**Product**
A portable inkjet printer that prints UV-cured pictures straight on to upright indoor walls. It moves along the wall on its own floor track.

**Who needs it**
Sign makers and decorators who now glue film or paint by hand in shops, schools and halls. They arrive in a van, print, and leave the same day.

**Print**
- Picture 2.1 m high, from 0.6 to 2.7 m above the floor, and 1.3 m wide on one set of track, in one pass within 5 minutes
- Four colours at about 300 dpi, with room to add white later
- At least 140 ml of ink per colour on board

**Site**
- Reach walls up to 90 mm out of line with the track
- Also print along a wall on bare, level floor without the track
- Keep every wheel bearing on floors up to 15 mm out of true across the wheels
- Ceilings from 3.6 m; dusty rooms, 10 to 35 °C
- Ordinary 230 V socket, at most 480 W

**Transport**
- Total mass under 115 kg
- Comes apart by hand tools; no packed piece over 1.25 m or 25 kg

**Safety**
- Must not tip when leaned 8° toward the wall, in any working position
- On a stop or power cut, anything raised halts within 60 mm and stays up
- Designed to ISO 12100 and IEC 60204-1

**Business**
- 200 machines a year
- A premium product: dependable printing matters more than the last saving, but tooling must suit the volume
- The maker is a small machine builder with machining, sheet metal, electrical and assembly shops, and regular suppliers of castings, mouldings, welding, extrusions, printed parts, circuit boards, finishing and catalogue drives

**Design reasoning**

## What the wall asks

The heads must reach 2.7 m while every piece packs into 1.25 m. Carriage and print unit come to an estimated 21.5 kg, so 21.5 × 9.81 = 211 N hangs on the lift. The machine without its track is about 91 kg. Near tipping, all of that stands on two wheels, 446 N each.

## Stripes, and a mast that comes apart

The print unit scans upright, and the platform then steps sideways by one 32.5 mm swath.

| Choice | Taken | Alternative | Why it loses |
|---|---|---|---|
| Long motion | Upright strokes on one mast | Level beam between two masts | Two masts to carry and drive in step, and a beam over 1.25 m long |
| Mast | 170 mm foot, three 700 mm sections, one of 800 | One tube | 3,070 mm long |
| Lift | Rack on each section | Belt | A loop twice the mast's length, tensioned anew on every site |
| Weight | Braked motor | Counterweight | Another 21 kg: 123 kg against 115 |
| Heading on bare floor | Steered front axle | Fixed axles | Nothing corrects a crooked start: 5° over 1.3 m is 114 mm, past the print unit's 110 mm of stroke |
| Uneven floor | Rocking rear axle | Four fixed wheels | 15 mm out of true lifts a wheel |

The mast is an 80 × 40 mm extrusion. Each joint has two 6 mm dowels and one M8 draw screw between steel cross dowels. Rail and rack lie against milled shoulders, and the dowel holes are reamed from the same seat, so the rails of any two pieces line up but for the dowels' play of nearly 0.03 mm; how the blocks pass such a step has to be tested.

A brace holds the mast at 1,732 mm. If all 211 N hung at the middle of the run-out print unit, 190 mm from the mast's middle, the moment would be 40 N m. Over the 1,373 mm above the brace that bends the mast by ML²/2EI = 1.7 mm, with I about 330,000 mm⁴ for the plain 80 × 40 mm section, and the mast's tilt at the brace adds about half as much. Without the brace the free length is about 2,790 mm, and the bend nearly 7 mm. A clear guard closes the shear between brace and print unit.

## Lifting, and not dropping

Two size 20 blocks sit 144 mm apart. The load hangs 160 mm out from them and 212 mm aside from the rack, so each sees 211 × 160 / 144 = 234 N of pull and 211 × 212 / 144 = 311 N sideways; they are rated 17.8 kN. The brake holds 1.3 × 16 / 0.0318 = 654 N at the rack.

| Axis | Needs | Has |
|---|---|---|
| Scan, 600 mm/s | 211 N | 0.64 N m × 16 / 0.0318 m = 322 N; 290 after losses |
| Travel, 200 mm/s | 91 × 0.4 = 36 N, plus 39 N allowed for rolling | 0.55 × 22.4 / 0.08 = 154 N; 125 after losses |
| Steer, ±7° | 446 N × 0.2 × 0.19 m = 17 N m at the pads | 40 N m, current limited |
| Level, ±2° | 110 N m, estimated | 2 kN × 0.073 m = 146 N m |
| Gap, 20 mm/s | 11 N at 8° of lean, plus friction | 100 N |

The surplus of 79 N accelerates the carriage at 3.7 m/s², so it reaches speed in 49 mm, before the guide seals' drag and the coil's pull, which have to be measured. A shock absorber at each end takes 31 J; an overrun brings ½ × 21.5 × 0.6² = 3.9 J, and up to 7.5 J more if the motor pushes on.

## Standing on a bad floor

The front axle beam turns on a king pin. Its stub axles carry the side beams through acetal pads. The rear axle, with motor and belt, sits in a cradle that rocks about a level pivot. Self-locking screw jacks move both, so neither needs a brake.

The live axle is weakest at its pulley keyway: 446 N × 150 mm = 67 N m on 640 mm³ gives 105 MPa before any notch factor. The axle turns under load, so its fatigue life there and at the sharp bearing shoulder has to be worked out before release. Acetal flanges guide the front wheels on the track and come off for bare floor.

## Following the wall

Two lasers sit 94 mm above and below the nozzles' middle, so one reads the wall ahead in either direction. A lead screw moves the unit through 110 mm. Five head windows lie between two UV lamps; the fifth is blanked until white is wanted. Ink bags ride in the unit, so no ink hose climbs the mast.

## Making two hundred

| Pieces | Material | Process and what it asks |
|---|---|---|
| Mast | 6063-T6 | Own extrusion, 614 m a year; sawn, seats milled |
| Track, side beams, posts, brace | 6063-T6 | Stock tube, sawn and milled; key slots reach inner screws |
| Plates, plugs, bars, mounts | 6061-T6 | Milled from plate or bar; edge threads in jigs |
| Panels, decks, covers, brackets | 5052-H32 | Laser cut, some folded; no dies of their own |
| Axles, king pin | C45 | Turned from bright bar |
| Cross dowels | 42CrMo4 | Turned, milled, hardened |
| Bearing spacers; axle caps | Stainless 303; brass | Turned |
| Slide pads; guide flanges | Acetal | Milled; laser cut |
| Handle cup, drive box, ink holder, nozzle cap | PA12 | Laser sintered: thin walls without a mould |
| Guard | Polycarbonate | Routed |
| Lamp sinks | 6063-T6 | Skived; 0.8 mm fins |
| Seals, cap pad | Expanded PTFE, foam | Laser cut |
| Print, head and lamp boards | FR4 | Etched and placed |

Motors, jacks, wheels, guides, racks, heads, lasers, LED arrays and the power supply are bought.

## One cable up the mast

A coiled cable carries two 24 V rails, the stop circuit and the data bus to the carriage. It stretches to 2.3 m and takes no load. The stop button opens the motor supply, removes the scan drive's torque enables, drops its brake and puts out the lamps.

## Building it on site

1. Join the track and set the platform on it.
2. Lower the cabinet; guide pins enter before its connector.
3. Set the first mast section, lift the brake lever and run the carriage on from above, 1.05 m up. Over the finished mast its 13 kg or so would have to go up 3.25 m, and could fall on someone.
4. Stack the other sections, then fit the top stop, brace and guard.
5. Hang the print unit in two keyholes, clamp it, and plug in.

For service the unit comes off by two M8 screws, once its lead is unplugged and freed from one clip. A hand lever frees the brake.

## Verdict

| Target | Result |
|---|---|
| 0.6 to 2.7 m high | Met by calculation: about 0.51 to 2.92 m at steady speed, with the trailing lamp passing too |
| 1.3 m wide | Met: 1,480 mm between rail-sensor trips |
| 5 minutes | To be tested: 40 stripes × 5.3 s = 3.5 min |
| Colours, 300 dpi, ink | Met: four heads; firing every 0.085 mm; 160 ml |
| Room for white | Missed in part: a head window and a board seat are there, but no place for a fifth ink bag and pump |
| 90 mm wall error | Met on a level floor: 110 mm. Slopes over 20/600, or 1 in 30, need slower strokes |
| Bare floor | To be tested |
| 15 mm floor error | Met: 568 × tan 2° = 19.8 mm |
| 3.6 m ceiling | Met: 3,250 mm standing, about 3,340 mm while the top section goes on with its draw screw 87 mm out |
| Dust, temperature | To be tested; bearings and guide blocks are sealed |
| 480 W | To be tested: 18 A × 24 V = 432 W, about 470 W at the plug |
| 115 kg | Met on estimate: 102 kg |
| Hand tools | Met: the site joints are hexagon-socket screws and plugs |
| 1.25 m and 25 kg pieces | Length met, 1,110 mm over a track rail's dowels; weight missed: the platform with its wheels comes to about 30 kg |
| 8° lean | To be tested: estimated to tip at 9.3°, unit high and run out |
| 60 mm stop | To be tested: estimated under 50 mm |
| Standards | Missed until changes 1, 2 and 5 below are made; then to be tested |
| Cost | Not costed |

These weak spots stay open:
- The driven tyres grip for an estimated 82 N against 75 N asked, too close for an estimate. Grip must be measured, and the ramp made gentler if it falls short.
- Levelling seats the wheels but does not plumb the mast. A floor 15 mm out across the wheels leans it 2,100 × 15 / 568 = 55 mm over the picture, and with 90 mm of wall error that asks 145 mm of the 110 mm stroke. The track needs adjustable feet, or the gap axis a longer stroke.

The model that follows has none of these changes yet. All five hold up its release.

1. Travel has no brake and the track no end stops; after an emergency stop only friction holds the platform. Fit travel with a spring-applied brake, for which the levelling jack must make room behind the motor, and the track with end stops, short of which the rail sensors must halt it and still leave 1,300 of the 1,480 mm.
2. The absorbers could catch a free drop of only 31 / 211 = 0.15 m, so the brake is what keeps the carriage up. Add a spring-applied clamp on the guide rail, with its own hand release; what trips it has to be worked out, and its mass and current set against the 9.3° and 470 W.
3. Take at least 8 kg off the platform in packed pieces of their own: 5 to reach the limit, and 3 for the travel brake and an estimate that may be a tenth out.
4. Deepen the ink holder, pump bracket and cover for a fifth bag and pump, and work out the tipping angle again.
5. Shield the lamps' stray UV, which nothing in the model screens where it leaves between print unit and wall, and measure what still escapes.

design.py (build123d, millimetres) builds the pieces and their assembly, and ends with product, the parts list, where each made piece names the folder of its shop programs. Its other words: bodies: what moves as one, the first standing still; joins: how the copies of a body hold; joints: a tree, each at 0 in the pose drawn; stops: copies that meet at the end of a range; loops: pins that close a linkage; couples: gears, screws, belts and cables; springs: their two ends; cables: drawn only; order: each copy with the way it comes from, and how far; show: about six seconds of the product at work; along: threaded on before the wire is fixed; yearly: how many are made in a year; spec: the ratings, loads, sizes and flows of such a product; drives: what moves each axis; tools: tool points with their payload; unit: two parts of one bought reducer or screw. Part 1 of 5:

FILE: design.py
"""Portable UV inkjet wall printer on its floor track. x points at the wall, y runs along the track, z is up."""

import math
from typing import NamedTuple

from build123d import *


PX, NX, PY, NY, PZ, NZ = (1, 0, 0), (-1, 0, 0), (0, 1, 0), (0, -1, 0), (0, 0, 1), (0, 0, -1)
CUT = Mode.SUBTRACT
FOOT = (Align.CENTER, Align.CENTER, Align.MIN)

# Fits and standard holes
PITCH = {2.5: 0.45, 3: 0.5, 4: 0.7, 5: 0.8, 6: 1, 8: 1.25, 10: 1.5}
TAP_DRILL = {2.5: 2.05, 3: 2.5, 4: 3.3, 5: 4.2, 6: 5, 8: 6.8, 10: 8.5}
CLEARANCE = {2.5: 2.9, 3: 3.4, 4: 4.5, 5: 5.5, 6: 6.6, 8: 9}
COUNTERBORE = {3: 6.5, 4: 8, 5: 10, 6: 11, 8: 14}
DOWEL_D, DOWEL_L, DOWEL_TIGHT, DOWEL_SLIP = 6, 20, 5.98, 6.03  # ISO 2338 m6
GUIDE_PIN, GUIDE_PIN_TIGHT, HEAD_PIN, HEAD_PIN_TIGHT = (8, 45), 7.98, (2.5, 8), 2.48  # ISO 2338 m6
SHOULDER_SCREWS = {6: (16, 5, 9.5, 10, 4.5, 3), 8: (12, 6, 11, 13, 5.5, 4), 12: (20, 10, 16, 18, 9, 6)}  # ISO 7379: shoulder length, thread and its length, head and its height, key
LEAD_IN, PLUG_PLAY, PLUG_LEAD_IN = 0.5, 0.2, 0.8
EDGE_BREAK = 0.3  # milled on the outer cut edges of pieces too long to tumble; what the mill leaves of sawn ends, bends and hole mouths is deburred by hand, 0.2 to 0.5
LEAD_SOCKET = (12, 9, 5)  # keyed socket of a motor, jack or drive: outside, bore, length
KEY_SLOT_W, KEY_SLOT_L, KEY_SLOT_UP = 14, 88, 152  # a ball-end key reaches the draw screws through these
TUBE_W, TUBE_T, WALL = 80, 40, 4

# Floor track; a rail lies along its own y, its outer face toward -x
TRACK_X, GAUGE, TRACK_JOINT_Y = 12, 568, -210
RAIL_W, RAIL_H, RAIL_L = 50, 40, 1100
FOOT_D, FOOT_H, FOOT_IN = 30, 10, 60
TIE_L, TIE_IN, TIE_SLOT_IN, TIE_SLOT_L = GAUGE - RAIL_W, 35, 68, 72
RAIL_PLUG_L, RAIL_DOWEL_X = 22, 13.5
RAIL_TOP = FOOT_H + RAIL_H

# Wheels; a wheel's own z points outward from its middle plane
WHEEL_D, WHEEL_W, RIM_D, WEB_D, WEB_W, HUB_D, HUB_W = 160, 48, 140, 128, 16, 66, 54
AXLE_Z, FRONT_Y, REAR_Y = RAIL_TOP + WHEEL_D / 2, -168, 350
FLANGE_D, FLANGE_T, FLANGE_BORE = 184, 8, 40
FLANGE_RINGS, FLANGE_HOLES, FLANGE_HOLE_D = (50, 63, 76), 20, 8.5
RING_D, RING_T, RING_PCD, CAP_D, CAP_T = 68, 4, 54, 27, 11
BEARING_D, BEARING_OD, BEARING_W, BEARING_SPLIT = 20, 42, 12, 27  # 6004-2RS
BEARING_SEAT, JOURNAL_D, SPACER_D = BEARING_OD - 0.02, BEARING_D + 0.01, 25  # N7 and k5

# Platform
HALF = 200
INNER = HALF - TUBE_T
PLATFORM_Y, PLATFORM_Z = (-260, 410), (100, 180)
BEAM_X = HALF - TUBE_T / 2
BELLY_HALF, BELLY_T = 199, 5
END_T, DECK_T, REBATE_W = 16, 2, 8
STEER_SLOT_L, STEER_SLOT_H, LEVEL_SLOT_W, LEVEL_SLOT_H, LEVEL_SLOT_Z = 150, 27, 26, 48, 136
PAD_L, PAD_SCREW_Y = 110, -178
BULKHEAD_T, STEER_BULKHEAD_Y, MID_BULKHEAD_Y = 10, -98, 32
LEVEL_BULKHEAD_X, LEVEL_BULKHEAD_Y = (-INNER, 55), (196, 212)
CABLE_WAY_D, CABLE_WAY_X, CABLE_WAY_Z = 30, (-110, -40), 150
FRONT_DECK_Y, REAR_DECK_Y = (PLATFORM_Y[0] + END_T - REBATE_W, 42), (42.5, PLATFORM_Y[1])
LID_HALF, LID_Y, LID_T, HATCH_X, HATCH_Y = 163, (-228, -48), 6, (-130, 135), (-215, -105)
LID_VENTS, LID_VENT_PITCH, LID_VENT_AT, LID_VENT = 12, 13, (45, -130), (6, 40)
INLET_Y, INLET_CUT, INLET_DEEP, INLET_SCREWS = 295, (20, 27.5), 22, 40  # IEC 60320 C14
LINK_X, LINK_CUT, LINK_FLANGE = -20, (64, 30), (92, 34)  # module connector between deck and cabinet
MAINS_HOLE_D, MAINS_HOLE_Y = 16, -20
DRIVE_SIZE, DRIVE_FLANGE, DRIVE_HOLES, DRIVE_Y, DRIVE_X = (75, 118, 34), 3, 110, 120, (-115, -30, 55)
TILT_SENSOR, TILT_SENSOR_XY, TILT_SENSOR_HOLES = (40, 36, 20), (132, 90), 48
RAIL_SENSOR, RAIL_SENSOR_X, RAIL_SENSOR_OUT, RAIL_SENSOR_DROP = (25, 8, 16), 140, 32, 18  # under the belly, beyond each axle
RAIL_SENSOR_YAW, RAIL_SENSOR_DIP, BRACKET_T = 27, 18, 3  # each sees the far rail 100 beyond its axle
SENSOR_WAY_X, SENSOR_WAY_Y, SENSOR_WAY_D = 121, (-120, 322), 12

# Steering
STEER_RANGE, STEER_LEVER = 7, 65
STEER_BEAM = (280, 40, 36)
STUB_D, STUB_SEAT = 25, 44  # the bar is the shoulder for a 6004 bearing's inner ring
KING_D, KING_COLLAR, KING_BUSH = 16, 30, (16, 18, 17, 24)  # bush: bore, outside, length, flange
END_PLAY, BUSH_FLANGE = 0.1, 1

# Motor-driven screw jacks for steering and levelling
NEMA17, NEMA17_HOLES, NEMA17_PILOT, NEMA17_CORNER = 42, 31, 22, 4.5
TRIM_BODY, TRIM_HOLES, TRIM_MOTOR_L, TRIM_REACH, PLUNGER_D = 34, 30, 48, 60, 10
FORK_W, FORK_T, FORK_DEPTH, WEB_T, PIN_SLOT = 20, 14, 12, 10, (12, 6.1)

# Rear axle cradle
LEVEL_RANGE, LEVEL_LEVER, PIVOT_Z, TRIM_Y = 2, 73, 140, 218
PIVOT_BUSH = (12, 14, 15, 20)
CRADLE_Y = (LEVEL_BULKHEAD_Y[1] + BUSH_FLANGE + END_PLAY, PLATFORM_Y[1] - END_T - BUSH_FLANGE - END_PLAY)
CRADLE_HALF, CHEEK_T, CHEEK_Z, BAR_Z = 117, 15, (105, 171), (116, 171)
AXLE_D, WHEEL_SEAT_D, WHEEL_KEY, PULLEY_KEY = 25, 15, (5, 40), (6, 18)  # keys to DIN 6885
BELT_PITCH, BELT_W, BELT_TEETH, PULLEY_TEETH, PULLEY_W = 5, 15, 54, (20, 28), 20  # HTD 5M
BELT_CENTRES, TRAVEL_MOTOR_Z, PULLEY_X = 74.73, 138, -121
BELT_SLIDE, TRAVEL_MOTOR_TURN = (-1, 1), -10  # the motor slides to tighten the belt, and is turned so that a key gets past the belt
TRAVEL_MOTOR_Y = REAR_Y - math.sqrt(BELT_CENTRES**2 - (TRAVEL_MOTOR_Z - AXLE_Z) ** 2)

# Gearmotors: 60 mm planetary face with a 40 pilot, four M5 on 52 and a keyed 14 shaft
GEAR_D, GEAR_L, GEAR_ROUND, GEAR_PILOT, GEAR_PCD, GEAR_SHAFT, GEAR_SHAFT_L = 60, 85, 62, 40, 52, 14, 35
STEPPER_W, STEPPER_L, SERVO_L = 57, 80, 103

# Cabinet
CABINET_Z, TOP_T, TOP_LIP, TOP_HALF = (PLATFORM_Z[1], 855), 20, 4, 156
POST_PLUG_H, POST_PIN_Y, POST_PIN_OUT, POST_PIN_HOLE = 40, 28, 20, 8.5  # the pins enter the side beams before the module connector meets
RIVET_NUTS = {6: (9, 15, 9), 8: (11, 18, 10)}  # hole, length, thread length
PANEL_T, PANEL_HALF, PANEL_Z, REAR_PANEL_END = 3, 192, (220, 850), 156
PANEL_SCREW_Z = (230, 435, 638, 843)
FLOOR_Z, FLOOR_T = (210, 245), 4
CONTROL_X, STOP_Z, RESET_Z, POWER_Z, BUTTON_HOLE = -130, 790, 738, 665, 22.3
HANDLE_AT, HANDLE = (-144, 502), (25, 104)
VENTS, VENT_PITCH, VENT_Z, VENT = 19, 12, 292, (5, 38)
OVAL, OVAL_T, OVAL_Z, SOCKET_Z = (34, 70), 2, 800, 783
SUPPLY_X, SUPPLY_Z, SUPPLY_T = (10, 134), (330, 555), 41
DIN_X, DIN_Z = (-70, 150), 745  # 35 mm top-hat rail
FILTER_AT = (12, 638)
FAN_AT, CHOPPER_AT, CHOPPER, STOWED_CAP_AT = (-70, 560), (-95, 400), (60, 120, 32), (-20, 420)

# Mast; a section stands on its own z = 0, at the product's x and y
MAST_X, MAST_Y = (INNER, HALF), (40, 120)
CAVITY_X, CAVITIES_Y, MAST_WALL = (164, 192), ((52, 65), (69, 91), (95, 108)), 12  # two webs carry the cross dowels close to the draw screw
FOOT_L, SECTION_L, SECTIONS, TOP_SECTION_L = 170, 700, 3, 800
JOINT_Z = [PLATFORM_Z[1] + FOOT_L + k * SECTION_L for k in range(SECTIONS + 1)]
DRAW_X, DRAW_Y = sum(MAST_X) / 2, sum(MAST_Y) / 2
BARREL_D, BARREL_HOLE, BARREL_IN, BARREL_SEAT = 20, 20.25, 75, 8
KEEPER_Y, KEEPER_PLAIN, KEEPER_HOLE, DRIVER_SLOT, THREAD_LEAD_IN = 101, 3, (4.8, 5), (2.4, 1.5), 1.5
MAST_WALLS_Y = (MAST_Y[0] + MAST_WALL / 2, MAST_Y[1] - MAST_WALL / 2)
MAST_DOWELS = [(CAVITY_X[1], y) for y in MAST_WALLS_Y]
BRACE_HOLE_IN, SPARE_HOLE_UP = 18, 555
GUIDE_Y, GUIDE_PITCH, FOOT_GUIDE_L = 58, 60, 120
RACK_W, RACK_Y, RACK_HOLE_Y, RACK_PITCH, RACK_HOLE_IN = 17, (107, 124), 114.5, 5, 50
PINION_TEETH, PINION_W, MODULE = 40, 16, RACK_PITCH / math.pi
PINION_R = PINION_TEETH * MODULE / 2
LAND_X, LAND_Y, BUTT_GAP = HALF + 2, (GUIDE_Y + 10, RACK_Y[0]), 0.1  # rail and rack lie against the land's milled sides, and end short of their tube
STOP_X, STOP_Y, STOP_W = HALF + 16, 94, 24  # the end stops lie between the guide blocks and the rack
ABSORBER_D, ABSORBER_PITCH, ABSORBER_L, ABSORBER_OUT, ABSORBER_NUT = 14, 1.5, 77, 17, (21, 7)
STOP_EYE, STOP_TONGUE, STOP_TONGUE_T = (-42, -22), 57, 6  # along the mast from the absorber's cap
BRACE_W, BRACE_WALL, BRACE_ANGLE, BRACE_PIN = 40, 4, 22, (176, 20, JOINT_Z[2] - BRACE_HOLE_IN)
BRACE_L = (BRACE_PIN[2] - CABINET_Z[1]) / math.cos(math.radians(BRACE_ANGLE))
BRACE_FOOT_X, BRACE_FOOT_H = BRACE_PIN[0] - BRACE_L * math.sin(math.radians(BRACE_ANGLE)), 20
BRACE_SLOT, BRACE_SLOT_UP, BRACE_HOLE_UP = (12, 44), 58, 135
GUARD_T, GUARD_EDGE_X, GUARD_TOP, GUARD_KNEE_Z = 6, 227, (150, 1650), 1200
GUARD_WINDOW_AT, GUARD_WINDOW = (-26, 980), (74, 72)
GUARD_TONGUE, GUARD_GROOVE_DEPTH = (-140, 144), 8


class Guide(NamedTuple):
    """A profile rail and its block, to the usual interchangeable sizes."""
    width: float
    height: float
    waist: float
    screw: float
    sink: float
    top: float
    gap: float
    block_w: float
    block_l: float
    holes: tuple


SCAN_GUIDE = Guide(20, 17.5, 14.6, 5, 8.5, 30, 4.6, 44, 77.5, (32, 36))
GAP_GUIDE = Guide(15, 15, 11, 4, 5.3, 28, 4.3, 34, 61.4, (26, 26))

# Carriage and print unit; their z counts from the carriage's middle
CARRIAGE_Z, SCAN_RANGE, GAP_RANGE = 2825, (-2450, 280), (-10, 100)  # printing strokes end 10 short of either scan stop
BLOCK_Z, STRIKER_X, STRIKER_Z = 72, LAND_X + STOP_TONGUE_T + 2, (-102, -58)
PLATE_X, PLATE_Y, PLATE_Z, PLATE_WAIST = (HALF + SCAN_GUIDE.top, HALF + SCAN_GUIDE.top + 12), (-20, 204), (-113, 122), (125, -32)
PINION_Y, PINION_Z = RACK_Y[1] - MODULE + PINION_R, 45
MOUNT_X, MOUNT_Y, MOUNT_HALF, MOUNT_FLOOR, MOUNT_ROOM = (188, PLATE_X[0]), (124.5, PLATE_Y[1]), 48, 10, 35.5
TRAY_X, TRAY_Y, TRAY_Z, TRAY_T = (-90, 95), 110, -7, 4
TRAY_WALL = [(-90, 35), (20, 35), (65, 88), (228, 88), (228, 40), (130, 40), (95, 5)]
BOX_X, BOX_Y, BOX_H, BOX_WALL = (-90, -5), (TRAY_Y, 194), 46, 3
BOX_RING_AT, BOX_RING = (178, 14), (30, 18, 14)
SERVO_SOCKET_X, SERVO_SOCKET_PITCH, MOTOR_SOCKET_Z = -24, 12.5, 31
LEVER_Z, LEVER_L, LEVER_LIFT = -138, 80, 10  # the scan brake's hand release, behind the gearbox's face
SADDLE_X, SADDLE_Y, SADDLE_TOP = (22, 34), (114, 194), 85
SOCKET_BLOCK_X, SOCKET_BLOCK_Y, COIL_SOCKET_Z = (-50, -18), (80, TRAY_Y), 28
BLOCK_HOLE, BLOCK_HOLES_APART, BLOCK_HOLES_Z = (5.5, 6), 16, 12
ARM_X, ARM_Y, ARM_Z, ARM_STEP = (PLATE_X[1], 505), (-12, 0), (-70, 47), 304
GUSSET_Z, GUSSET_REACH = (-22, -10), (420, 190)
GAP_GUIDE_Z, GAP_GUIDE_X, GAP_BLOCK_X = -35, (245, 495), (286, 350)
SLIDE_X, SLIDE_Y, SLIDE_Z = (254, 384), (-50, -40), (-108, 52)
GAP_AXIS, GAP_MOUNT_T, GAP_MOTOR_L, GAP_SCREW_L, GAP_LEAD = (24, 100), 12, 48, 180, 2
NUT_BLOCK_X, NUT_BLOCK_Y, NUT_BLOCK_STEP, NUT_BLOCK_TOP = (ARM_STEP - GAP_RANGE[0], 356), (-52, 40), (4, 84), 116
HANGER_X, HANGER_Z, HANGER_D, KEYHOLE_D, CLAMP_Z = (272, 368), 8, 8, 14, -95

UNIT_X, UNIT_Y, UNIT_Z, NOSE_X, NOSE_TOP, COVER_T = (-10, 550), (-130, -50), (-140, 25), 490, 97, 2
UNIT_END_T, CHASSIS_Y, CHASSIS_FLOOR, CHASSIS_RIM, CHASSIS_CORNER, BOSS_D = 10, (-62, -50), 4, 12, 4.5, 9
CHASSIS_POCKETS = [(17, 206), (220, 261), (283, 357), (405, 522)]
INSIDE_Y, INSIDE_Z, FRONT_X = UNIT_Y[0] + COVER_T, (UNIT_Z[0] + COVER_T, UNIT_Z[1] - COVER_T), UNIT_X[1] - UNIT_END_T
HEAD_Y, HEAD_PITCH, HEAD_MIDDLE = -95, 24, (UNIT_Z[0] + NOSE_TOP) / 2
HEAD_Z = [HEAD_MIDDLE + k * HEAD_PITCH for k in (-2, -1, 0, 1, 2)]
HEAD_NOSE, HEAD_FLANGE, HEAD_BODY, HEAD_HOLES = (42, 16), (60, 22, 4), (45, 20, 36), 53
HEAD_PINS = [(s * HEAD_HOLES / 2, s * 7) for s in (-1, 1)]
HEAD_PIN_PLAY, HEAD_SLOT_L = 0.01, 3.2
NOZZLE_CAP, CAP_PAD, CAP_HOLES = (52, 142, 13), (46, 116, 8), [(-16, -64.5), (16, 64.5)]
SEAL, SEAL_W, SEAL_T, GLAND_DEPTH = (47, 20.4), 1.6, 1.5, 1.1
LAMP_Z = (HEAD_MIDDLE - 92, HEAD_MIDDLE + 92)
LAMP_WINDOW, GLASS, LAMP_SUNK, LAMP_PLAY, LAMP_TAB, EMITTER = (36, 22), (40, 25, 2), 5, 1.2, (10, 28), (35, 18, 2.6)
SINK_L, SINK_BASE, FINS, FIN_T, FIN_PITCH, FIN_H = 38, 11, 17, 0.8, 2.5, 35
SINK_Y, SINK_W = (HEAD_Y - SINK_L / 2, HEAD_Y + SINK_L / 2), (FINS - 1) * FIN_PITCH + FIN_T
LAMP_FAN_X, UNIT_FAN, UNIT_FAN_HOLES = 519.5, (40, 10), 32
PRINT_BOARD, PRINT_BOARD_AT, BOARD_INSET = (150, 76), (120, -86), 4
HEAD_BOARD, HEAD_BOARD_X, HEAD_BOARD_SPAN, LAMP_BOARD, LAMP_BOARD_X, LAMP_BOARD_Z = (108, 21), 461, 84, (76, 26), 158, (-32, -4)
BOARD_T, BOARD_CORNER, BOARD_HOLE, LAMP_PAD_T = 1.6, 2, 3.2, 0.25
COMPUTER, COMPUTER_AT, COMPUTER_HOLES, COMPUTER_POST = (85, 56), (70, -18.5), (58, 49), (2.5, 5, 6, 6)  # standoff: thread, across flats, length, stud
HOLDER_X, HOLDER_Y, HOLDER_Z, HOLDER_WALL, BAG = (220, 370), (-125.5, CHASSIS_Y[0]), (-136, -50), 1.5, (140, 13.4, 100)
BAG_X, BAG_INLET, BAG_OUTLET = 292, (-47, 10), (6, 4.5)  # the inlet's place and length on top; the outlet's length and height at the front
PUMP, PUMP_BARB, PUMP_HOLES, PUMP_Z, PUMP_BRACKET_X, PUMP_BRACKET_TOP = (14, 40), 6, 24, -92, 384, 8
GRILLE_AT, GRILLE, UNIT_SOCKET_AT, READY_AT = (-103, -45), (38, 64), (-100, -102), (-74, -122)
FILLER_Y, FILLER_Z = -70, (-78, -50, -22, 6)
BAR_X, BAR_W, BAR_LAP, BAR_ENDS, LASER = (368, 388), 20, 6, (-138, 95), (45, 20, 45)
SIDE_VENT_X, SIDE_VENTS, SIDE_VENT_PITCH, SIDE_VENT = 36, 11, 12, (28, 5)
LEAD_HOLE_AT, LEAD_HOLE_D = (312, 4), 10
SIGHT_X, SIGHT, STRIP, STRIP_HOLES = 356, (76, 8), (108, 14), 94
VENT_PLATE_X, VENT_PLATE_Y, VENT_PLATE_SLOT = 496, (-106, -72), (30, 18)
REST_X, REST_Y, REST_H = (436, 448), (-126, -106), 30
CLIP_POST, COVER_CLIP_AT, COVER_STAY_AT = (4, 7, 10, 8), (162, -17), (426, 1)
SOCKET_THREAD, SOCKET_L, PLUG_D, PLUG_L = 20, 20, 28, 80  # M23 circular connectors with an M20 x 1.5 foot
COIL_D, COIL_WIRE, COIL_TURNS, COIL_PITCHES = 38, 9, 68, (19, 39)
COIL_ENDS = ((-302, 0, 835), (-192, 96, CARRIAGE_Z - 50))
COIL_TAILS = ([(-24, 1, 4), (-34, 7, 17), (-35, 13, 36)], [(-34, -1, -5), (-56, -7, -24), (-69, -14, -54)])  # from each plug


def facing(at, way, x_dir=None):
    """A place at a point, with its z along way."""
    return Location(Plane(origin=at, x_dir=x_dir, z_dir=way))


def back(way):
    return tuple(-v for v in way)


def about(middle, size):
    return middle - size / 2, middle + size / 2


def across(way, at):
    """The sketch plane square to an axis: y and z across x, x and z across y, x and y across z."""
    return {PX: Plane.YZ.offset(at), PY: Plane.XZ.offset(-at), PZ: Plane.XY.offset(at)}[way]


def block(x, y, z, mode=Mode.ADD):
    """Adds or cuts a box between three spans."""
    with Locations((sum(x) / 2, sum(y) / 2, sum(z) / 2)):
        Box(abs(x[1] - x[0]), abs(y[1] - y[0]), abs(z[1] - z[0]), mode=mode)


def pads(way, span, centres, size, radius=0, mode=Mode.ADD):
    """Extrudes rectangles with round corners along an axis; a radius of half the width gives slots."""
    with BuildSketch(across(way, min(span))) as sketch:
        with Locations(*centres):
            if radius >= min(size) / 2:
                SlotOverall(max(size), min(size), rotation=90 * (size[1] > size[0]))
            elif radius:
                RectangleRounded(*size, radius)
            else:
                Rectangle(*size)
    extrude(sketch.sketch, abs(span[1] - span[0]), dir=way, mode=mode)


def slots(way, span, centres, size):
    pads(way, span, centres, size, min(size) / 2, CUT)


def plate(way, span, u, v, radius=0, mode=Mode.ADD):
    """Extrudes one rectangle, given by its two spans."""
    pads(way, span, [(sum(u) / 2, sum(v) / 2)], (abs(u[1] - u[0]), abs(v[1] - v[0])), radius, mode)


def profile(way, span, corners, mode=Mode.ADD):
    """Extrudes a polygon along an axis; a third number rounds that corner."""
    with BuildSketch(across(way, min(span))) as sketch:
        Polygon(*[c[:2] for c in corners], align=None)
        for u, v, radius in (c for c in corners if len(c) == 3):
            fillet(sketch.vertices().sort_by_distance((u, v, 0))[0], radius)
    extrude(sketch.sketch, abs(span[1] - span[0]), dir=way, mode=mode)


def rods(starts, way, d, length, mode=Mode.ADD):
    with Locations(*[facing(p, way) for p in starts]):
        Cylinder(d / 2, length, align=FOOT, mode=mode)


def bores(starts, way, d, depth):
    rods(starts, way, d, depth, CUT)


def seats(starts, way, d, depth):
    """Bores with a lead-in chamfer."""
    bores(starts, way, d, depth)
    with Locations(*[facing(p, way) for p in starts]):
        Cone(d / 2 + LEAD_IN, d / 2, LEAD_IN, align=FOOT, mode=CUT)


def turned(corners, mode=Mode.ADD):
    """Revolves a polygon of radius and height about z; a third number rounds that corner."""
    with BuildSketch(Plane.XZ) as sketch:
        Polygon(*[c[:2] for c in corners], align=None)
        for u, v, radius in (c for c in corners if len(c) == 3):
            fillet(sketch.vertices().sort_by_distance((u, v, 0))[0], radius)
    revolve(sketch.sketch, Axis.Z, mode=mode)


def hexagon(z, flats, mode=Mode.ADD):
    with BuildSketch(across(PZ, z[0])) as sketch:
        RegularPolygon(flats / 2, 6, major_radius=False)
    extrude(sketch.sketch, z[1] - z[0], mode=mode)


def lead_socket(places):
    """Round sockets with a key, each standing on a place."""
    outside, bore, length = LEAD_SOCKET
    with Locations(*places):
        Cylinder(outside / 2, length, align=FOOT)
        Cylinder(bore / 2, length, align=FOOT, mode=CUT)
        with Locations((0, bore / 2, 0)):
            Box(1.5, 0.8, length, align=FOOT)


def motor_frame(z, width, corner):
    """A square motor body with chamfered corners."""
    a, b = width / 2, width / 2 - corner
    profile(PZ, z, [(a, -b), (a, b), (b, a), (-b, a), (-a, b), (-a, -b), (-b, -a), (b, -a)])


def square(pitch, other=None):
    """Four points about the origin."""
    return [(u * pitch / 2, v * (other or pitch) / 2) for u in (-1, 1) for v in (-1, 1)]


def row(middle, pitch, count):
    return [middle + (k - (count - 1) / 2) * pitch for k in range(count)]


def circle(diameter, count, start=0):
    return [(diameter / 2 * math.cos(a), diameter / 2 * math.sin(a)) for a in (math.radians(start + k * 360 / count) for k in range(count))]


CAP, BUTTON, SUNK, GRUB = "ISO4762", "ISO7380", "ISO10642", "ISO4026"
HERE = (Location(),)


class Screws(NamedTuple):
    """A pattern of like screws. grip: what they clamp; through: the tapped wall, if the hole passes it; sunk: depth of a counterbore."""
    kind: str
    d: float
    length: float
    way: tuple
    heads: list
    grip: float
    through: float = 0
    sunk: float = 0

    def places(self, frames=HERE, depth=0):
        """At each head, or so much deeper, with z along the shank."""
        return [f * facing(Vector(h) + Vector(self.way) * depth, self.way) for f in frames for h in self.heads]


def clear(screws, frames=HERE):
    """Clearance holes, countersunk or counterbored as the heads ask."""
    hole = CLEARANCE[screws.d] / 2
    with Locations(*screws.places(frames)):
        Cylinder(hole, screws.grip, align=FOOT, mode=CUT)
        if screws.kind == SUNK:
            Cone(1.12 * screws.d, hole, 1.12 * screws.d - hole, align=FOOT, mode=CUT)
    if screws.sunk:
        with Locations(*screws.places(frames, -screws.sunk)):
            Cylinder(COUNTERBORE[screws.d] / 2, screws.sunk, align=FOOT, mode=CUT)


def tap(screws, frames=HERE):
    """Tapped holes: through a wall, or blind with two spare pitches and the tap drill three beyond."""
    thread = screws.through or screws.length - screws.grip + 2 * PITCH[screws.d]
    with Locations(*screws.places(frames, screws.grip)):
        Cylinder(screws.d / 2, thread, align=FOOT, mode=CUT)
        if not screws.through:
            Cylinder(TAP_DRILL[screws.d] / 2, thread + 3 * PITCH[screws.d], align=FOOT, mode=CUT)


# Places of the repeated pieces
FLIP = Rot(180, 0, 0)
RAIL_AT = [Pos(TRACK_X + side * GAUGE / 2, TRACK_JOINT_Y + end * RAIL_L / 2, FOOT_H) * Rot(0, 0, 90 + side * 90) for side, end in ((-1, 1), (-1, -1), (1, 1), (1, -1))]
TIE_AT = [Pos(TRACK_X, TRACK_JOINT_Y + y, FOOT_H) * Rot(0, 0, -90) for y in (RAIL_L - TIE_IN, TIE_IN, TIE_IN - RAIL_L)]
RAIL_ENDS = [Pos(0, -RAIL_L / 2, RAIL_H / 2), Pos(0, RAIL_L / 2, RAIL_H / 2) * FLIP]
TIE_ENDS = [Pos(0, -TIE_L / 2, RAIL_H / 2), Pos(0, TIE_L / 2, RAIL_H / 2) * FLIP]
RAIL_FEET = [facing((0, y, 0), NZ) for y in row(0, RAIL_L / 2 - FOOT_IN, 3)]
TIED = [(0, 1), (2, -1), (0, -1), (2, 1), (1, -1), (3, 1)]  # rail and end at each tie screw
WHEEL_AT = [facing((TRACK_X + side * GAUGE / 2, y, AXLE_Z), (side, 0, 0), PZ) for y in (FRONT_Y, REAR_Y) for side in (-1, 1)]
BEAM_PLUG_AT = [Pos(side * BEAM_X, y, sum(PLATFORM_Z) / 2) * Rot(0, 0, turn) for side in (-1, 1) for y, turn in ((PLATFORM_Y[0] + END_T / 2, 0), (PLATFORM_Y[1] - END_T / 2, 180))]
BULKHEAD_AT = [Pos(0, STEER_BULKHEAD_Y, 0), Pos(0, MID_BULKHEAD_Y, 0)]
STEER_AT = Pos(TRACK_X, FRONT_Y, AXLE_Z)
TRIM_AT = [facing((TRACK_X + STEER_LEVER, STEER_BULKHEAD_Y, AXLE_Z), NY, PX), Pos(TRACK_X + LEVEL_LEVER, TRIM_Y + END_PLAY, PLATFORM_Z[0])]
TRIM_CASE_AT, TRIM_FORK_AT = [[at * Rot(0, 0, turn * k) for k, at in enumerate(TRIM_AT)] for turn in (-90, 180)]
TILT_SENSOR_AT = Pos(*TILT_SENSOR_XY, PLATFORM_Z[0])
SENSOR_BRACKET_AT = [Pos(RAIL_SENSOR_X, y + s * RAIL_SENSOR_OUT, PLATFORM_Z[0] - BELLY_T) * Rot(0, 0, s * RAIL_SENSOR_YAW) for s, y in ((-1, FRONT_Y), (1, REAR_Y))]
ON_BRACKET = Pos(0, 0, -RAIL_SENSOR_DROP) * Rot(0, RAIL_SENSOR_DIP, 0)
TRAVEL_MOTOR_AT = facing((TRACK_X - CRADLE_HALF, TRAVEL_MOTOR_Y, TRAVEL_MOTOR_Z), NX, PZ)
TRAVEL_CASE_AT = TRAVEL_MOTOR_AT * Rot(0, 0, TRAVEL_MOTOR_TURN)
PULLEY_AT = [facing((PULLEY_X, y, z), NX, PZ) for y, z in ((TRAVEL_MOTOR_Y, TRAVEL_MOTOR_Z), (REAR_Y, AXLE_Z))]
POST_AT = {s: Pos(s * BEAM_X, 0, PLATFORM_Z[1]) * Rot(0, 0, 90 - s * 90) for s in (-1, 1)}
NOZZLE_CAP_AT = facing((STOWED_CAP_AT[0], TUBE_W / 2 + PANEL_T, STOWED_CAP_AT[1]), PY, NX)
SECTION_AT = [Pos(0, 0, z) for z in JOINT_Z]
STOP_AT = [Pos(0, STOP_Y, CARRIAGE_Z + SCAN_RANGE[k] + STRIKER_Z[k]) * Rot(180 * k, 0, 0) for k in (0, 1)]
BRACE_AT = Pos(*BRACE_PIN) * Rot(0, BRACE_ANGLE, 0)
CARRIAGE = Pos(0, 0, CARRIAGE_Z)
SOCKET_AT = [facing((-HALF - OVAL_T, 0, SOCKET_Z), NX, PZ), CARRIAGE * facing((SOCKET_BLOCK_X[0], sum(SOCKET_BLOCK_Y) / 2, COIL_SOCKET_Z), NX, PZ), CARRIAGE * facing((UNIT_X[0], *UNIT_SOCKET_AT), NX, PZ)]
SCAN_MOTOR_AT = facing((MOUNT_X[0], PINION_Y, PINION_Z), PX, PY)
GAP_MOTOR_AT = facing((ARM_STEP - GAP_MOUNT_T, *GAP_AXIS), PX, PY)
DRIVE_AT = [Pos(x, DRIVE_Y, PLATFORM_Z[0]) for x in DRIVE_X] + [CARRIAGE * facing((PLATE_X[1], 139, PINION_Z), PX, NZ)]
GAP_DRIVE_AT = CARRIAGE.inverse() * DRIVE_AT[3]
HEAD_AT = [facing((FRONT_X, HEAD_Y, z), PX, PY) for z in HEAD_Z]
LAMP_X = FRONT_X + LAMP_SUNK - BOARD_T - LAMP_PAD_T
LAMP_AT = [Pos(LAMP_X, 0, z) for z in LAMP_Z]
LASER_AT = [Pos(BAR_X[1] + 2 - LASER[0] / 2, UNIT_Y[0] - BAR_LAP, z) for z in (BAR_ENDS[0] + LASER[2] / 2, BAR_ENDS[1] - LASER[2] / 2)]
LAMP_FAN_AT = [facing((LAMP_FAN_X, SINK_Y[0], z), NY, PX) for z in LAMP_Z]
REAR_FAN_AT = facing((UNIT_X[0] + UNIT_END_T, *GRILLE_AT), PX, PY)
HEAD_BOARD_AT = [facing((HEAD_BOARD_X, CHASSIS_Y[0], z), NY, PX) for z in (*HEAD_Z[:4], HEAD_Z[0] - HEAD_PITCH)]  # the last is the white head's
PRINT_BOARD_PLACE = facing((PRINT_BOARD_AT[0], CHASSIS_Y[0], PRINT_BOARD_AT[1]), NY, PX)
LAMP_BOARD_AT = [facing((LAMP_BOARD_X, CHASSIS_Y[0], z), NY, PX) for z in LAMP_BOARD_Z]
COMPUTER_SEAT = facing((COMPUTER_AT[0], CHASSIS_Y[0], COMPUTER_AT[1]), NY, PX)
COMPUTER_PLACE = COMPUTER_SEAT * Pos(0, 0, COMPUTER_POST[2])
BAG_Y = row(sum(HOLDER_Y) / 2, (HOLDER_Y[1] - HOLDER_Y[0] - HOLDER_WALL) / 4, 4)
PUMP_BRACKET_AT = facing((PUMP_BRACKET_X, 0, 0), PX, PY)
PUMP_SEATS = [Pos(y, PUMP_Z, BRACKET_T) for y in BAG_Y]
SERVO_SOCKET_Y = row(sum(BOX_Y) / 2, SERVO_SOCKET_PITCH, 4)  # motor, brake, encoder, and the lead to the gap drive
SERVO_SOCKETS = {"supply": (-40, 135), "lamp": (-66, 142), **{k: (SERVO_SOCKET_X, y) for k, y in enumerate(SERVO_SOCKET_Y)}}
SCAN_SOCKETS, TRAVEL_SOCKETS = [(y - PINION_Y, MOTOR_SOCKET_Z - PINION_Z) for y in SERVO_SOCKET_Y[:3]], [(14, 0)]


def guide_holes(length):
    return row(length / 2, GUIDE_PITCH, int((length - 40) // GUIDE_PITCH) + 1)


def guide_screws(length, start=0):
    """A rail is clamped against the land while these are tightened."""
    return Screws(CAP, 5, 16, NX, [(HALF + SCAN_GUIDE.height - SCAN_GUIDE.sink, GUIDE_Y, start + z) for z in guide_holes(length)], SCAN_GUIDE.height - SCAN_GUIDE.sink, HALF - CAVITY_X[1])


def rack_screws(length):
    """A rack is clamped against the land while these are tightened, and set to its tube's end with a gauge rack."""
    return Screws(CAP, 5, 20, NX, [(HALF + 11.5, RACK_HOLE_Y, z) for z in row(length / 2, (length - 2 * RACK_HOLE_IN) / 4, 5)], 11.5, sunk=RACK_W - 11.5)


def keeper_screw(z):
    """Its tip stands loose in a cross dowel, which can still turn 2.5 degrees and shift 0.4 either way into line with the draw screw."""
    return Screws(SUNK, 4, 16, NX, [(LAND_X, KEEPER_Y, z)], KEEPER_PLAIN, LAND_X - KEEPER_PLAIN - CAVITY_X[1])


# Shoulder screws, keeper screws, and those on axles, pulleys, pinion, guides and racks are set with medium threadlocker.
# Screws of the track
PLUG_SCREWS = Screws(SUNK, 4, 12, PX, [(-RAIL_W / 2, RAIL_PLUG_L / 2, z) for z in (-9, 9)], WALL + PLUG_PLAY)
FOOT_SCREW = Screws(BUTTON, 4, 8, NZ, [(0, 0, 4)], 4, WALL, FOOT_H - 4)
TIE_SCREW = Screws(CAP, 8, 20, PX, [(RAIL_W / 2 - WALL, 0, RAIL_H / 2)], WALL)
RAIL_DRAW_SCREW = Screws(CAP, 8, 40, NY, [(0, RAIL_PLUG_L, 0)], RAIL_PLUG_L)

# Screws of the platform
UNDER, DECK_Z = PLATFORM_Z[0] - BELLY_T, PLATFORM_Z[1]
BEAM_SCREWS = Screws(SUNK, 4, 10, PZ, [(s * BEAM_X, y, UNDER) for s in (-1, 1) for y in (-140, -40, 160, 270)], BELLY_T, WALL)
BEAM_PLUG_SCREW = Screws(SUNK, 5, 20, PZ, [(0, 0, -TUBE_W / 2 - BELLY_T)], BELLY_T + WALL + PLUG_PLAY)
END_SCREWS = Screws(SUNK, 5, 16, PZ, [(x, y, UNDER) for y in (PLATFORM_Y[0] + END_T / 2, PLATFORM_Y[1] - END_T / 2) for x in (-130, -45, 45, 130)], BELLY_T)
BULKHEAD_SCREWS = Screws(SUNK, 5, 16, PZ, [(x, BULKHEAD_T / 2, UNDER) for x in (-140, 0, 140)], BELLY_T)
LEVEL_BULKHEAD_SCREWS = Screws(SUNK, 5, 16, PZ, [(x, sum(LEVEL_BULKHEAD_Y) / 2, UNDER) for x in (-140, -15, 40)], BELLY_T)
KING_SCREW = Screws(BUTTON, 8, 16, PZ, [(TRACK_X, FRONT_Y, UNDER)], BELLY_T)
CAP_SCREW = Screws(SUNK, 8, 25, NZ, [(0, 0, CAP_T)], CAP_T)
PAD_SCREWS = Screws(BUTTON, 8, 20, NZ, [(s * BEAM_X, PAD_SCREW_Y, DECK_Z) for s in (-1, 1)], WALL)
STEER_TRIM_SCREWS = Screws(CAP, 4, 16, PZ, [(u, v, -BULKHEAD_T) for u, v in square(TRIM_HOLES)], BULKHEAD_T)
LEVEL_TRIM_SCREWS = Screws(SUNK, 4, 12, PZ, [(u, v, -BELLY_T) for u, v in square(TRIM_HOLES)], BELLY_T)
BAR_Y = [CRADLE_Y[0] + WEB_T / 2, CRADLE_Y[1] - WEB_T / 2]
CHEEK_SCREWS = {s: Screws(CAP, 5, 25, (-s, 0, 0), [(TRACK_X + s * (CRADLE_HALF + CHEEK_T), y, z) for y in BAR_Y for z in (126, 160)], CHEEK_T) for s in (-1, 1)}
GEAR_HOLES = circle(GEAR_PCD, 4, 45)
TRAVEL_MOTOR_SCREWS = Screws(CAP, 5, 20, NZ, [(u, v, CHEEK_T - 5.5) for u, v in GEAR_HOLES], CHEEK_T - 5.5, sunk=5.5)
PULLEY_SCREWS = [Screws(GRUB, 4, 6, PX, [(-d / 2 - 6, 0, PULLEY_W / 2)], 0) for d in (GEAR_SHAFT, BEARING_D)]
WHEEL_SCREW = Screws(BUTTON, 6, 16, NZ, [(0, 0, HUB_W / 2 + 2)], 2.2)
FLANGE_SCREWS = Screws(SUNK, 4, 20, NZ, [(u, v, HUB_W / 2 + FLANGE_T + RING_T) for u, v in circle(RING_PCD, 3)], FLANGE_T + RING_T)
DRIVE_SCREWS = Screws(BUTTON, 4, 8, NZ, [(0, s * DRIVE_HOLES / 2, DRIVE_FLANGE) for s in (-1, 1)], DRIVE_FLANGE, BELLY_T)
TILT_SENSOR_SCREWS = Screws(BUTTON, 4, 8, NZ, [(0, s * TILT_SENSOR_HOLES / 2, DRIVE_FLANGE) for s in (-1, 1)], DRIVE_FLANGE, BELLY_T)
SENSOR_BRACKET_SCREWS = Screws(BUTTON, 4, 8, PZ, [(x, -18, -BRACKET_T) for x in (-8, 8)], BRACKET_T, BELLY_T)
RAIL_SENSOR_SCREWS = Screws(BUTTON, 3, 12, NY, [(-6, RAIL_SENSOR[1] / 2, z) for z in (-4, 4)], RAIL_SENSOR[1], BRACKET_T)
FRONT_DECK_SCREWS = Screws(BUTTON, 3, 8, NZ, [(x, y, DECK_Z) for x in (-100, 100) for y in (FRONT_DECK_Y[0] + REBATE_W / 2, MID_BULKHEAD_Y + BULKHEAD_T / 2)], DECK_T)
LID_SCREWS = Screws(SUNK, 4, 16, NZ, [(x, STEER_BULKHEAD_Y + BULKHEAD_T / 2, DECK_Z + LID_T) for x in (-140, 140)], LID_T + DECK_T)
DECK_BEAM_SCREWS = Screws(BUTTON, 4, 8, NZ, [(x, y, DECK_Z + DECK_T) for x, y in ((-BEAM_X, 70), (BEAM_X, 150), (BEAM_X, 386))], DECK_T, WALL)
MAINS_CLIP_SCREW = Screws(BUTTON, 4, 8, NZ, [(-BEAM_X, 386, DECK_Z + DECK_T + 1)], DECK_T + 1, WALL)
DECK_PLATE_SCREWS = Screws(BUTTON, 4, 8, NZ, [(x, y, DECK_Z + DECK_T) for x in (-75, 40) for y in (sum(LEVEL_BULKHEAD_Y) / 2, PLATFORM_Y[1] - END_T / 2)], DECK_T)
INLET_MOUNT = Screws(SUNK, 3, 10, NZ, [(-BEAM_X, INLET_Y + s * INLET_SCREWS / 2, DECK_Z + DECK_T + 3) for s in (-1, 1)], DECK_T + 3, WALL)
FRONT_EARTH_SCREW, REAR_EARTH_SCREW = [Screws(BUTTON, 5, 10, NZ, [head], DECK_T + 1) for head in ((70, 0, DECK_Z), (-90, 70, DECK_Z + DECK_T))]
LINK_SCREWS = [Screws(BUTTON, 3, 8, NZ, [(LINK_X + s * 39, 0, z + 3) for s in (-1, 1)], *held) for z, *held in ((DECK_Z, 3 + DECK_T), (FLOOR_Z[0] + FLOOR_T, 3, FLOOR_T))]

# Screws of the cabinet
FACE = TUBE_W / 2
POST_DRAW_SCREW = Screws(CAP, 8, 60, NZ, [(0, 0, POST_PLUG_H)], POST_PLUG_H)
POST_PLUG_SCREWS = Screws(SUNK, 4, 12, PX, [(-TUBE_T / 2, y, 17) for y in (-22, 22)], WALL + PLUG_PLAY)
FLOOR_SCREWS = {s: Screws(BUTTON, 4, 8, (s, 0, 0), [(s * (INNER - FLOOR_T), y, 233) for y in (-18, 18)], FLOOR_T, WALL) for s in (-1, 1)}
PANEL_POST_SCREWS = {s: Screws(BUTTON, 4, 8, (0, -s, 0), [(x, s * (FACE + PANEL_T), z) for x in ((-BEAM_X, BEAM_X) if s < 0 else (-BEAM_X,)) for z in PANEL_SCREW_Z[:-1]], PANEL_T, WALL) for s in (-1, 1)}
PANEL_FLOOR_SCREWS = {s: Screws(BUTTON, 4, 8, (0, -s, 0), [(x, s * (FACE + PANEL_T), PANEL_SCREW_Z[0]) for x in ((0,) if s < 0 else (0, 135))], PANEL_T, FLOOR_T) for s in (-1, 1)}
PANEL_TOP_SCREWS = {s: Screws(BUTTON, 4, 12, (0, -s, 0), [(x, s * (FACE + PANEL_T), PANEL_SCREW_Z[-1]) for x in ((0,) if s < 0 else (0, 135))], PANEL_T) for s in (-1, 1)}
PANEL_CORNER_SCREWS = {s: Screws(BUTTON, 4, 16, (0, -s, 0), [(x, s * (FACE + PANEL_T), PANEL_SCREW_Z[-1]) for x in ((-BEAM_X, BEAM_X) if s < 0 else (-BEAM_X,))], PANEL_T + WALL + PLUG_PLAY) for s in (-1, 1)}
TOP_SCREW = Screws(SUNK, 4, 12, NY, [(BEAM_X, FACE, PANEL_SCREW_Z[-1])], WALL + PLUG_PLAY)
SUPPLY_SCREWS = Screws(BUTTON, 4, 8, NY, [(sum(SUPPLY_X) / 2 + u, FACE + PANEL_T, sum(SUPPLY_Z) / 2 + v) for u, v in square(50, 150)], PANEL_T)
DIN_SCREWS = Screws(BUTTON, 5, 10, NY, [(x, FACE + PANEL_T, DIN_Z) for x in (DIN_X[0] + 10, DIN_X[1] - 10)], PANEL_T + 1)
CABINET_FAN_SCREWS = Screws(BUTTON, 4, 35, NY, [(FAN_AT[0] + u, FACE + PANEL_T, FAN_AT[1] + v) for u, v in square(50)], PANEL_T + 25)
FILTER_SCREWS = Screws(BUTTON, 3, 8, PY, [(FILTER_AT[0] + s * 10, -FACE - PANEL_T, FILTER_AT[1] + s * 18) for s in (-1, 1)], PANEL_T)
THUMB_SCREWS = Screws(CAP, 4, 20, NZ, [(u, v, NOZZLE_CAP[2]) for u, v in CAP_HOLES], NOZZLE_CAP[2], PANEL_T)
CHOPPER_SCREWS = Screws(BUTTON, 4, 8, NY, [(CHOPPER_AT[0], FACE + PANEL_T, CHOPPER_AT[1] + v) for v in (-45, 45)], PANEL_T)
EARTH_SCREW = Screws(BUTTON, 5, 12, PZ, [(80, 0, FLOOR_Z[0])], FLOOR_T + 2)

# Screws of the mast
MAST_FOOT_SCREWS = Screws(CAP, 6, 20, PZ, [(x, y, DECK_Z - WALL) for x in (171, 189) for y in MAST_WALLS_Y], WALL)
MAST_TIE_SCREWS = Screws(CAP, 6, 90, NY, [(171, MAST_Y[1] - 6.5, z) for z in (240, 315)], TUBE_W - 6.5, sunk=6.5)
MAST_DRAW_SCREW = Screws(CAP, 8, 170, NZ, [(DRAW_X, DRAW_Y, BARREL_IN + BARREL_SEAT)], 2 * BARREL_IN)
FOOT_GUIDE_SCREWS = guide_screws(FOOT_GUIDE_L, JOINT_Z[0] - FOOT_GUIDE_L)
STOP_BLOCK_SCREWS = Screws(SUNK, 4, 16, NX, [(LAND_X + STOP_TONGUE_T, y, 32 + z) for y, z in square(13, 26)], STOP_TONGUE_T, LAND_X - CAVITY_X[1])
BRACE_TOP_SCREW = Screws(CAP, 8, 16, PY, [(0, BRACE_W / 2 - BRACE_WALL, 0)], BRACE_WALL)
BRACE_FOOT_SCREW = Screws(CAP, 6, 30, NZ, [(BRACE_FOOT_X + 4, BRACE_PIN[1], CABINET_Z[1] + BRACE_FOOT_H)], BRACE_FOOT_H, TOP_T)
BRACE_PLUG_SCREWS = Screws(BUTTON, 4, 10, NY, [(BRACE_FOOT_X + 4 + u, BRACE_W, CABINET_Z[1] + BRACE_FOOT_H / 2) for u in (-10, 10)], BRACE_WALL + PLUG_PLAY)
GUARD_SCREWS = Screws(BUTTON, 4, 10, PY, [(9, -BRACE_W / 2 - GUARD_T, z) for z in (-870, -520, -170)], GUARD_T, BRACE_WALL)

# Screws of the carriage
SCAN_BLOCK_SCREWS = Screws(CAP, 5, 12, NX, [(PLATE_X[0] + 6.5, GUIDE_Y + u, s * BLOCK_Z + v) for s in (-1, 1) for u, v in square(*SCAN_GUIDE.holes)], 6.5, sunk=5.5)
STRIKER_SCREWS = Screws(SUNK, 5, 25, NX, [(PLATE_X[1], STOP_Y, z) for z in (STRIKER_Z[0] + 8, STRIKER_Z[1] - 8)], 12)
ARM_SCREWS = Screws(SUNK, 6, 25, PX, [(PLATE_X[0], sum(ARM_Y) / 2, z) for z in (-55, 20, 72)], 12)
GUSSET_PLATE_SCREWS = Screws(SUNK, 5, 20, PX, [(PLATE_X[0], y, sum(GUSSET_Z) / 2) for y in (25, 100, 165)], 12)
GUSSET_ARM_SCREWS = Screws(SUNK, 5, 20, PY, [(x, ARM_Y[0], sum(GUSSET_Z) / 2) for x in (300, 390)], 12)
MOUNT_SCREWS = Screws(SUNK, 5, 25, NX, [(PLATE_X[1], y, PINION_Z + s * 41.5) for y in (135, 188) for s in (-1, 1)], 12)
SCAN_MOTOR_SCREWS = Screws(SUNK, 5, 20, NZ, [(u, v, MOUNT_FLOOR) for u, v in GEAR_HOLES], MOUNT_FLOOR)
PINION_SCREW = Screws(GRUB, 5, 6, PX, [(-GEAR_SHAFT / 2 - 6, 0, PINION_W + 4.5)], 0)

TRAY_SCREWS = Screws(BUTTON, 5, 10, NY, [(x, MOUNT_Y[1] + TRAY_T, z) for x, z in ((198, 52), (218, 52), (208, 74))], TRAY_T)
SADDLE_SCREWS = Screws(SUNK, 4, 12, PZ, [(sum(SADDLE_X) / 2, y, TRAY_Z) for y in (130, 176)], TRAY_T)
SADDLE_CLAMP = Screws(CAP, 5, 12, NZ, [(sum(SADDLE_X) / 2, 135, PINION_Z + GEAR_D / 2 + 12)], 2, SADDLE_TOP - PINION_Z - GEAR_D / 2)
SOCKET_BLOCK_SCREWS = Screws(SUNK, 4, 12, PZ, [(x, sum(SOCKET_BLOCK_Y) / 2, TRAY_Z) for x in (SOCKET_BLOCK_X[0] + 8, SOCKET_BLOCK_X[1] - 8)], TRAY_T)
BOX_POSTS = [(BOX_X[0] + 6, BOX_Y[1] - 12), (BOX_X[0] + 6, BOX_Y[0] + 6), (BOX_X[1] - 6, BOX_Y[0] + 6)]
BOX_SCREWS = Screws(CAP, 3, 45, NZ, [(x, y, TRAY_Z + TRAY_T + BOX_H - 5) for x, y in BOX_POSTS], BOX_H - 5, TRAY_T, 5)
SERVO_DRIVE_AT = Pos(sum(BOX_X) / 2, sum(BOX_Y) / 2, TRAY_Z + TRAY_T)
SERVO_DRIVE_SCREWS = Screws(BUTTON, 3, 6, NZ, [(0, s * 30, 2) for s in (-1, 1)], 2, TRAY_T)
GAP_RAIL_SCREWS = Screws(CAP, 4, 20, PY, [(GAP_GUIDE_X[0] + x, ARM_Y[0] - GAP_GUIDE.height + GAP_GUIDE.sink, GAP_GUIDE_Z) for x in guide_holes(GAP_GUIDE_X[1] - GAP_GUIDE_X[0])], GAP_GUIDE.height - GAP_GUIDE.sink, 12)
GAP_BLOCK_SCREWS = Screws(CAP, 4, 10, PY, [(x + u, SLIDE_Y[1] - 5.5, GAP_GUIDE_Z + v) for x in GAP_BLOCK_X for u, v in square(*GAP_GUIDE.holes)], 5.5, sunk=4.5)
GAP_MOUNT_SCREWS = Screws(SUNK, 4, 20, PY, [(ARM_STEP - GAP_MOUNT_T / 2, ARM_Y[0], GAP_AXIS[1] + z) for z in (-8, 8)], 12)
GAP_MOTOR_SCREWS = Screws(SUNK, 3, 16, NZ, [(u, v, GAP_MOUNT_T) for u, v in square(NEMA17_HOLES)], GAP_MOUNT_T)
NUT_BLOCK_SCREWS = Screws(CAP, 5, 45, NZ, [(x, sum(SLIDE_Y) / 2, NUT_BLOCK_STEP[1]) for x in (NUT_BLOCK_X[0] + 9, NUT_BLOCK_X[1] - 9)], NUT_BLOCK_STEP[1] - SLIDE_Z[1])
NUT_SCREWS = Screws(CAP, 3, 10, NX, [(NUT_BLOCK_X[1] + 3.5, GAP_AXIS[0] + u, GAP_AXIS[1]) for u in (-8, 8)], 3.5)
CLIP_SCREW = Screws(BUTTON, 4, 8, NZ, [(NUT_BLOCK_X[1] - 8, -28, NUT_BLOCK_STEP[1] + 1)], 1)
GUSSET_CLIP_SCREW = Screws(BUTTON, 4, 8, NZ, [(318, 102, GUSSET_Z[1] + 1)], 1, 12)
SADDLE_CLIP_SCREW = Screws(BUTTON, 4, 8, NZ, [(sum(SADDLE_X) / 2, 166, SADDLE_TOP + 1)], 1, SADDLE_CLAMP.through)
CLAMP_SCREWS = Screws(CAP, 8, 20, NY, [(x, SLIDE_Y[1], CLAMP_Z) for x in HANGER_X], 10, 12)
GAP_STOP_AT = (SLIDE_X[1] + GAP_RANGE[1] + GUIDE_PIN[0] / 2, ARM_Y[1], GAP_GUIDE_Z - 24)
SENSOR_AT = [facing((STRIKER_X, STOP_Y, sum(STRIKER_Z) / 2), PX), facing((GAP_BLOCK_X[0] - 10, ARM_Y[0] - 2, GAP_GUIDE_Z - 14), PY)]

# Screws of the print unit
RIM_Y = sum(CHASSIS_Y) / 2
REAR_PLATE_SCREWS = Screws(SUNK, 4, 20, PX, [(UNIT_X[0], RIM_Y, z) for z in (-105, -64, -8)], UNIT_END_T)
HEAD_PLATE_SCREWS = Screws(SUNK, 4, 20, NX, [(UNIT_X[1], RIM_Y, z) for z in (-125, HEAD_MIDDLE, 82)], UNIT_END_T)
COVER_TOP_SCREWS = Screws(BUTTON, 3, 8, NZ, [(x, RIM_Y, UNIT_Z[1]) for x in (40, 220, 440)], COVER_T)
COVER_UNDER_SCREWS = Screws(BUTTON, 3, 8, PZ, [(x, RIM_Y, UNIT_Z[0]) for x in (40, 220, 440)], COVER_T)
COVER_SIDE_SCREWS = Screws(BUTTON, 3, 8, PY, [(x, UNIT_Y[0], z) for x, z in ((UNIT_X[0] + 5, -125), (UNIT_X[0] + 5, 10), (UNIT_X[1] - 5, -85), (UNIT_X[1] - 5, 44))], COVER_T)
COVER_STAY_SCREW = Screws(BUTTON, 3, 6, PY, [(COVER_STAY_AT[0], UNIT_Y[0], COVER_STAY_AT[1])], COVER_T, BRACKET_T)
COVER_CLIP_SCREW = Screws(BUTTON, 4, 8, PY, [(COVER_CLIP_AT[0], UNIT_Y[0], COVER_CLIP_AT[1])], COVER_T + 1)
CLIP_POST_STUD = Screws(CAP, CLIP_POST[0], CLIP_POST[3], NZ, [(UNIT_X[0] + 5, -104, UNIT_Z[1])], COVER_T)
UNIT_CLIP_SCREW = Screws(BUTTON, 4, 8, NZ, [(*CLIP_POST_STUD.heads[0][:2], UNIT_Z[1] + CLIP_POST[2] + 1)], 1)
REST_SCREWS = Screws(BUTTON, 3, 8, PZ, [(sum(REST_X) / 2, y, INSIDE_Z[1]) for y in row(sum(REST_Y) / 2 + 2, 8, 2)], COVER_T)
STRIP_SCREWS = Screws(BUTTON, 3, 5, PZ, [(x, HEAD_Y, UNIT_Z[0] - COVER_T) for x in row(SIGHT_X, STRIP_HOLES, 2)], COVER_T, COVER_T)
NOSE_SCREWS = Screws(BUTTON, 3, 8, NZ, [(510, RIM_Y, NOSE_TOP), (UNIT_X[1] - 5, -121, NOSE_TOP)], COVER_T)
VENT_PLATE_SCREWS = Screws(BUTTON, 3, 8, PZ, [(UNIT_X[1] - 5, y, UNIT_Z[0]) for y in (-121, -66)], COVER_T)
PLATE_DOWELS = [(FRONT_X, RIM_Y, z) for z in row(HEAD_MIDDLE, 110, 2)]
HEAD_SCREWS = Screws(CAP, 3, 10, PZ, [(s * HEAD_HOLES / 2, 0, -HEAD_FLANGE[2]) for s in (-1, 1)], HEAD_FLANGE[2], UNIT_END_T)
LAMP_SCREWS = Screws(SUNK, 3, 12, NX, [(UNIT_X[1] - LAMP_X, HEAD_Y, z) for z in (-16.5, 16.5)], UNIT_X[1] - LAMP_X)
FAN_SCREWS = Screws(BUTTON, 3, 16, NZ, [(u, v, UNIT_FAN[1]) for u, v in square(UNIT_FAN_HOLES) if u == v], UNIT_FAN[1])
LAMP_FAN_SCREWS = FAN_SCREWS._replace(heads=[(u, v, UNIT_FAN[1]) for u, v in square(UNIT_FAN_HOLES) if u > 0])
GRILLE_SCREWS = Screws(BUTTON, 3, 6, PX, [(UNIT_X[0] - COVER_T, GRILLE_AT[0], GRILLE_AT[1] + s * 27.5) for s in (-1, 1)], COVER_T, UNIT_END_T)
PRINT_BOARD_SCREWS = Screws(BUTTON, 3, 6, NZ, [(u, v, BOARD_T) for u, v in square(PRINT_BOARD[0] - 2 * BOARD_INSET, PRINT_BOARD[1] - 2 * BOARD_INSET)], BOARD_T)
HEAD_BOARD_SCREWS = Screws(BUTTON, 3, 6, NZ, [(s * HEAD_BOARD_SPAN / 2, 0, BOARD_T) for s in (-1, 1)], BOARD_T)
LAMP_BOARD_SCREWS = Screws(BUTTON, 3, 6, NZ, [(s * (LAMP_BOARD[0] / 2 - BOARD_INSET), 0, BOARD_T) for s in (-1, 1)], BOARD_T)
PUMP_SCREWS = Screws(BUTTON, 3, 8, PZ, [(0, s * PUMP_HOLES / 2, -BRACKET_T) for s in (-1, 1)], BRACKET_T)
PUMP_BRACKET_SCREWS = Screws(BUTTON, 3, 8, PY, [(PUMP_BRACKET_X + 14, CHASSIS_Y[0] - BRACKET_T, z) for z in (-54, -18)], BRACKET_T)
COMPUTER_SCREWS = Screws(BUTTON, 2.5, 6, NZ, [(u - 10, v, BOARD_T) for u, v in square(*COMPUTER_HOLES)], BOARD_T)
HOLDER_SCREWS = Screws(BUTTON, 3, 8, PY, [(x, CHASSIS_Y[0] - 3, z) for x in (HOLDER_X[0] - 7, HOLDER_X[1] + 7) for z in (-115, -85)], 3)
BAR_SCREWS = Screws(BUTTON, 4, 10, NY, [(sum(BAR_X) / 2, INSIDE_Y, z) for z in (-70, 5)], COVER_T)
LASER_SCREWS = Screws(CAP, 3, 25, PY, [(LASER[0] / 2 - 12, -LASER[1], z) for z in (-16, 16)], LASER[1], BAR_LAP)


# ---------------------------------------------------------------- floor track


def track_tube(length):
    block(about(0, RAIL_W), about(0, length), (0, RAIL_H))
    block(about(0, RAIL_W - 2 * WALL), about(0, length), (WALL, RAIL_H - WALL), CUT)


def make_track_rail():
    with BuildPart() as rail:
        track_tube(RAIL_L)
        slots(PX, (-RAIL_W / 2, WALL - RAIL_W / 2), [(KEY_SLOT_UP + 15 - RAIL_L / 2, RAIL_H / 2)], (TIE_SLOT_L, KEY_SLOT_W))
        ties = [Pos(0, s * (RAIL_L / 2 - TIE_IN), 0) for s in (-1, 1)]
        clear(TIE_SCREW._replace(sunk=RAIL_W - WALL), ties)
        clear(PLUG_SCREWS, RAIL_ENDS)
        tap(FOOT_SCREW, RAIL_FEET)
    return rail.part


def make_track_tie():
    with BuildPart() as tie:
        track_tube(TIE_L)
        slots(PZ, (RAIL_H - WALL, RAIL_H), [(0, TIE_SLOT_IN - TIE_L / 2)], (KEY_SLOT_W, TIE_SLOT_L))
        clear(PLUG_SCREWS, TIE_ENDS)
    return tie.part
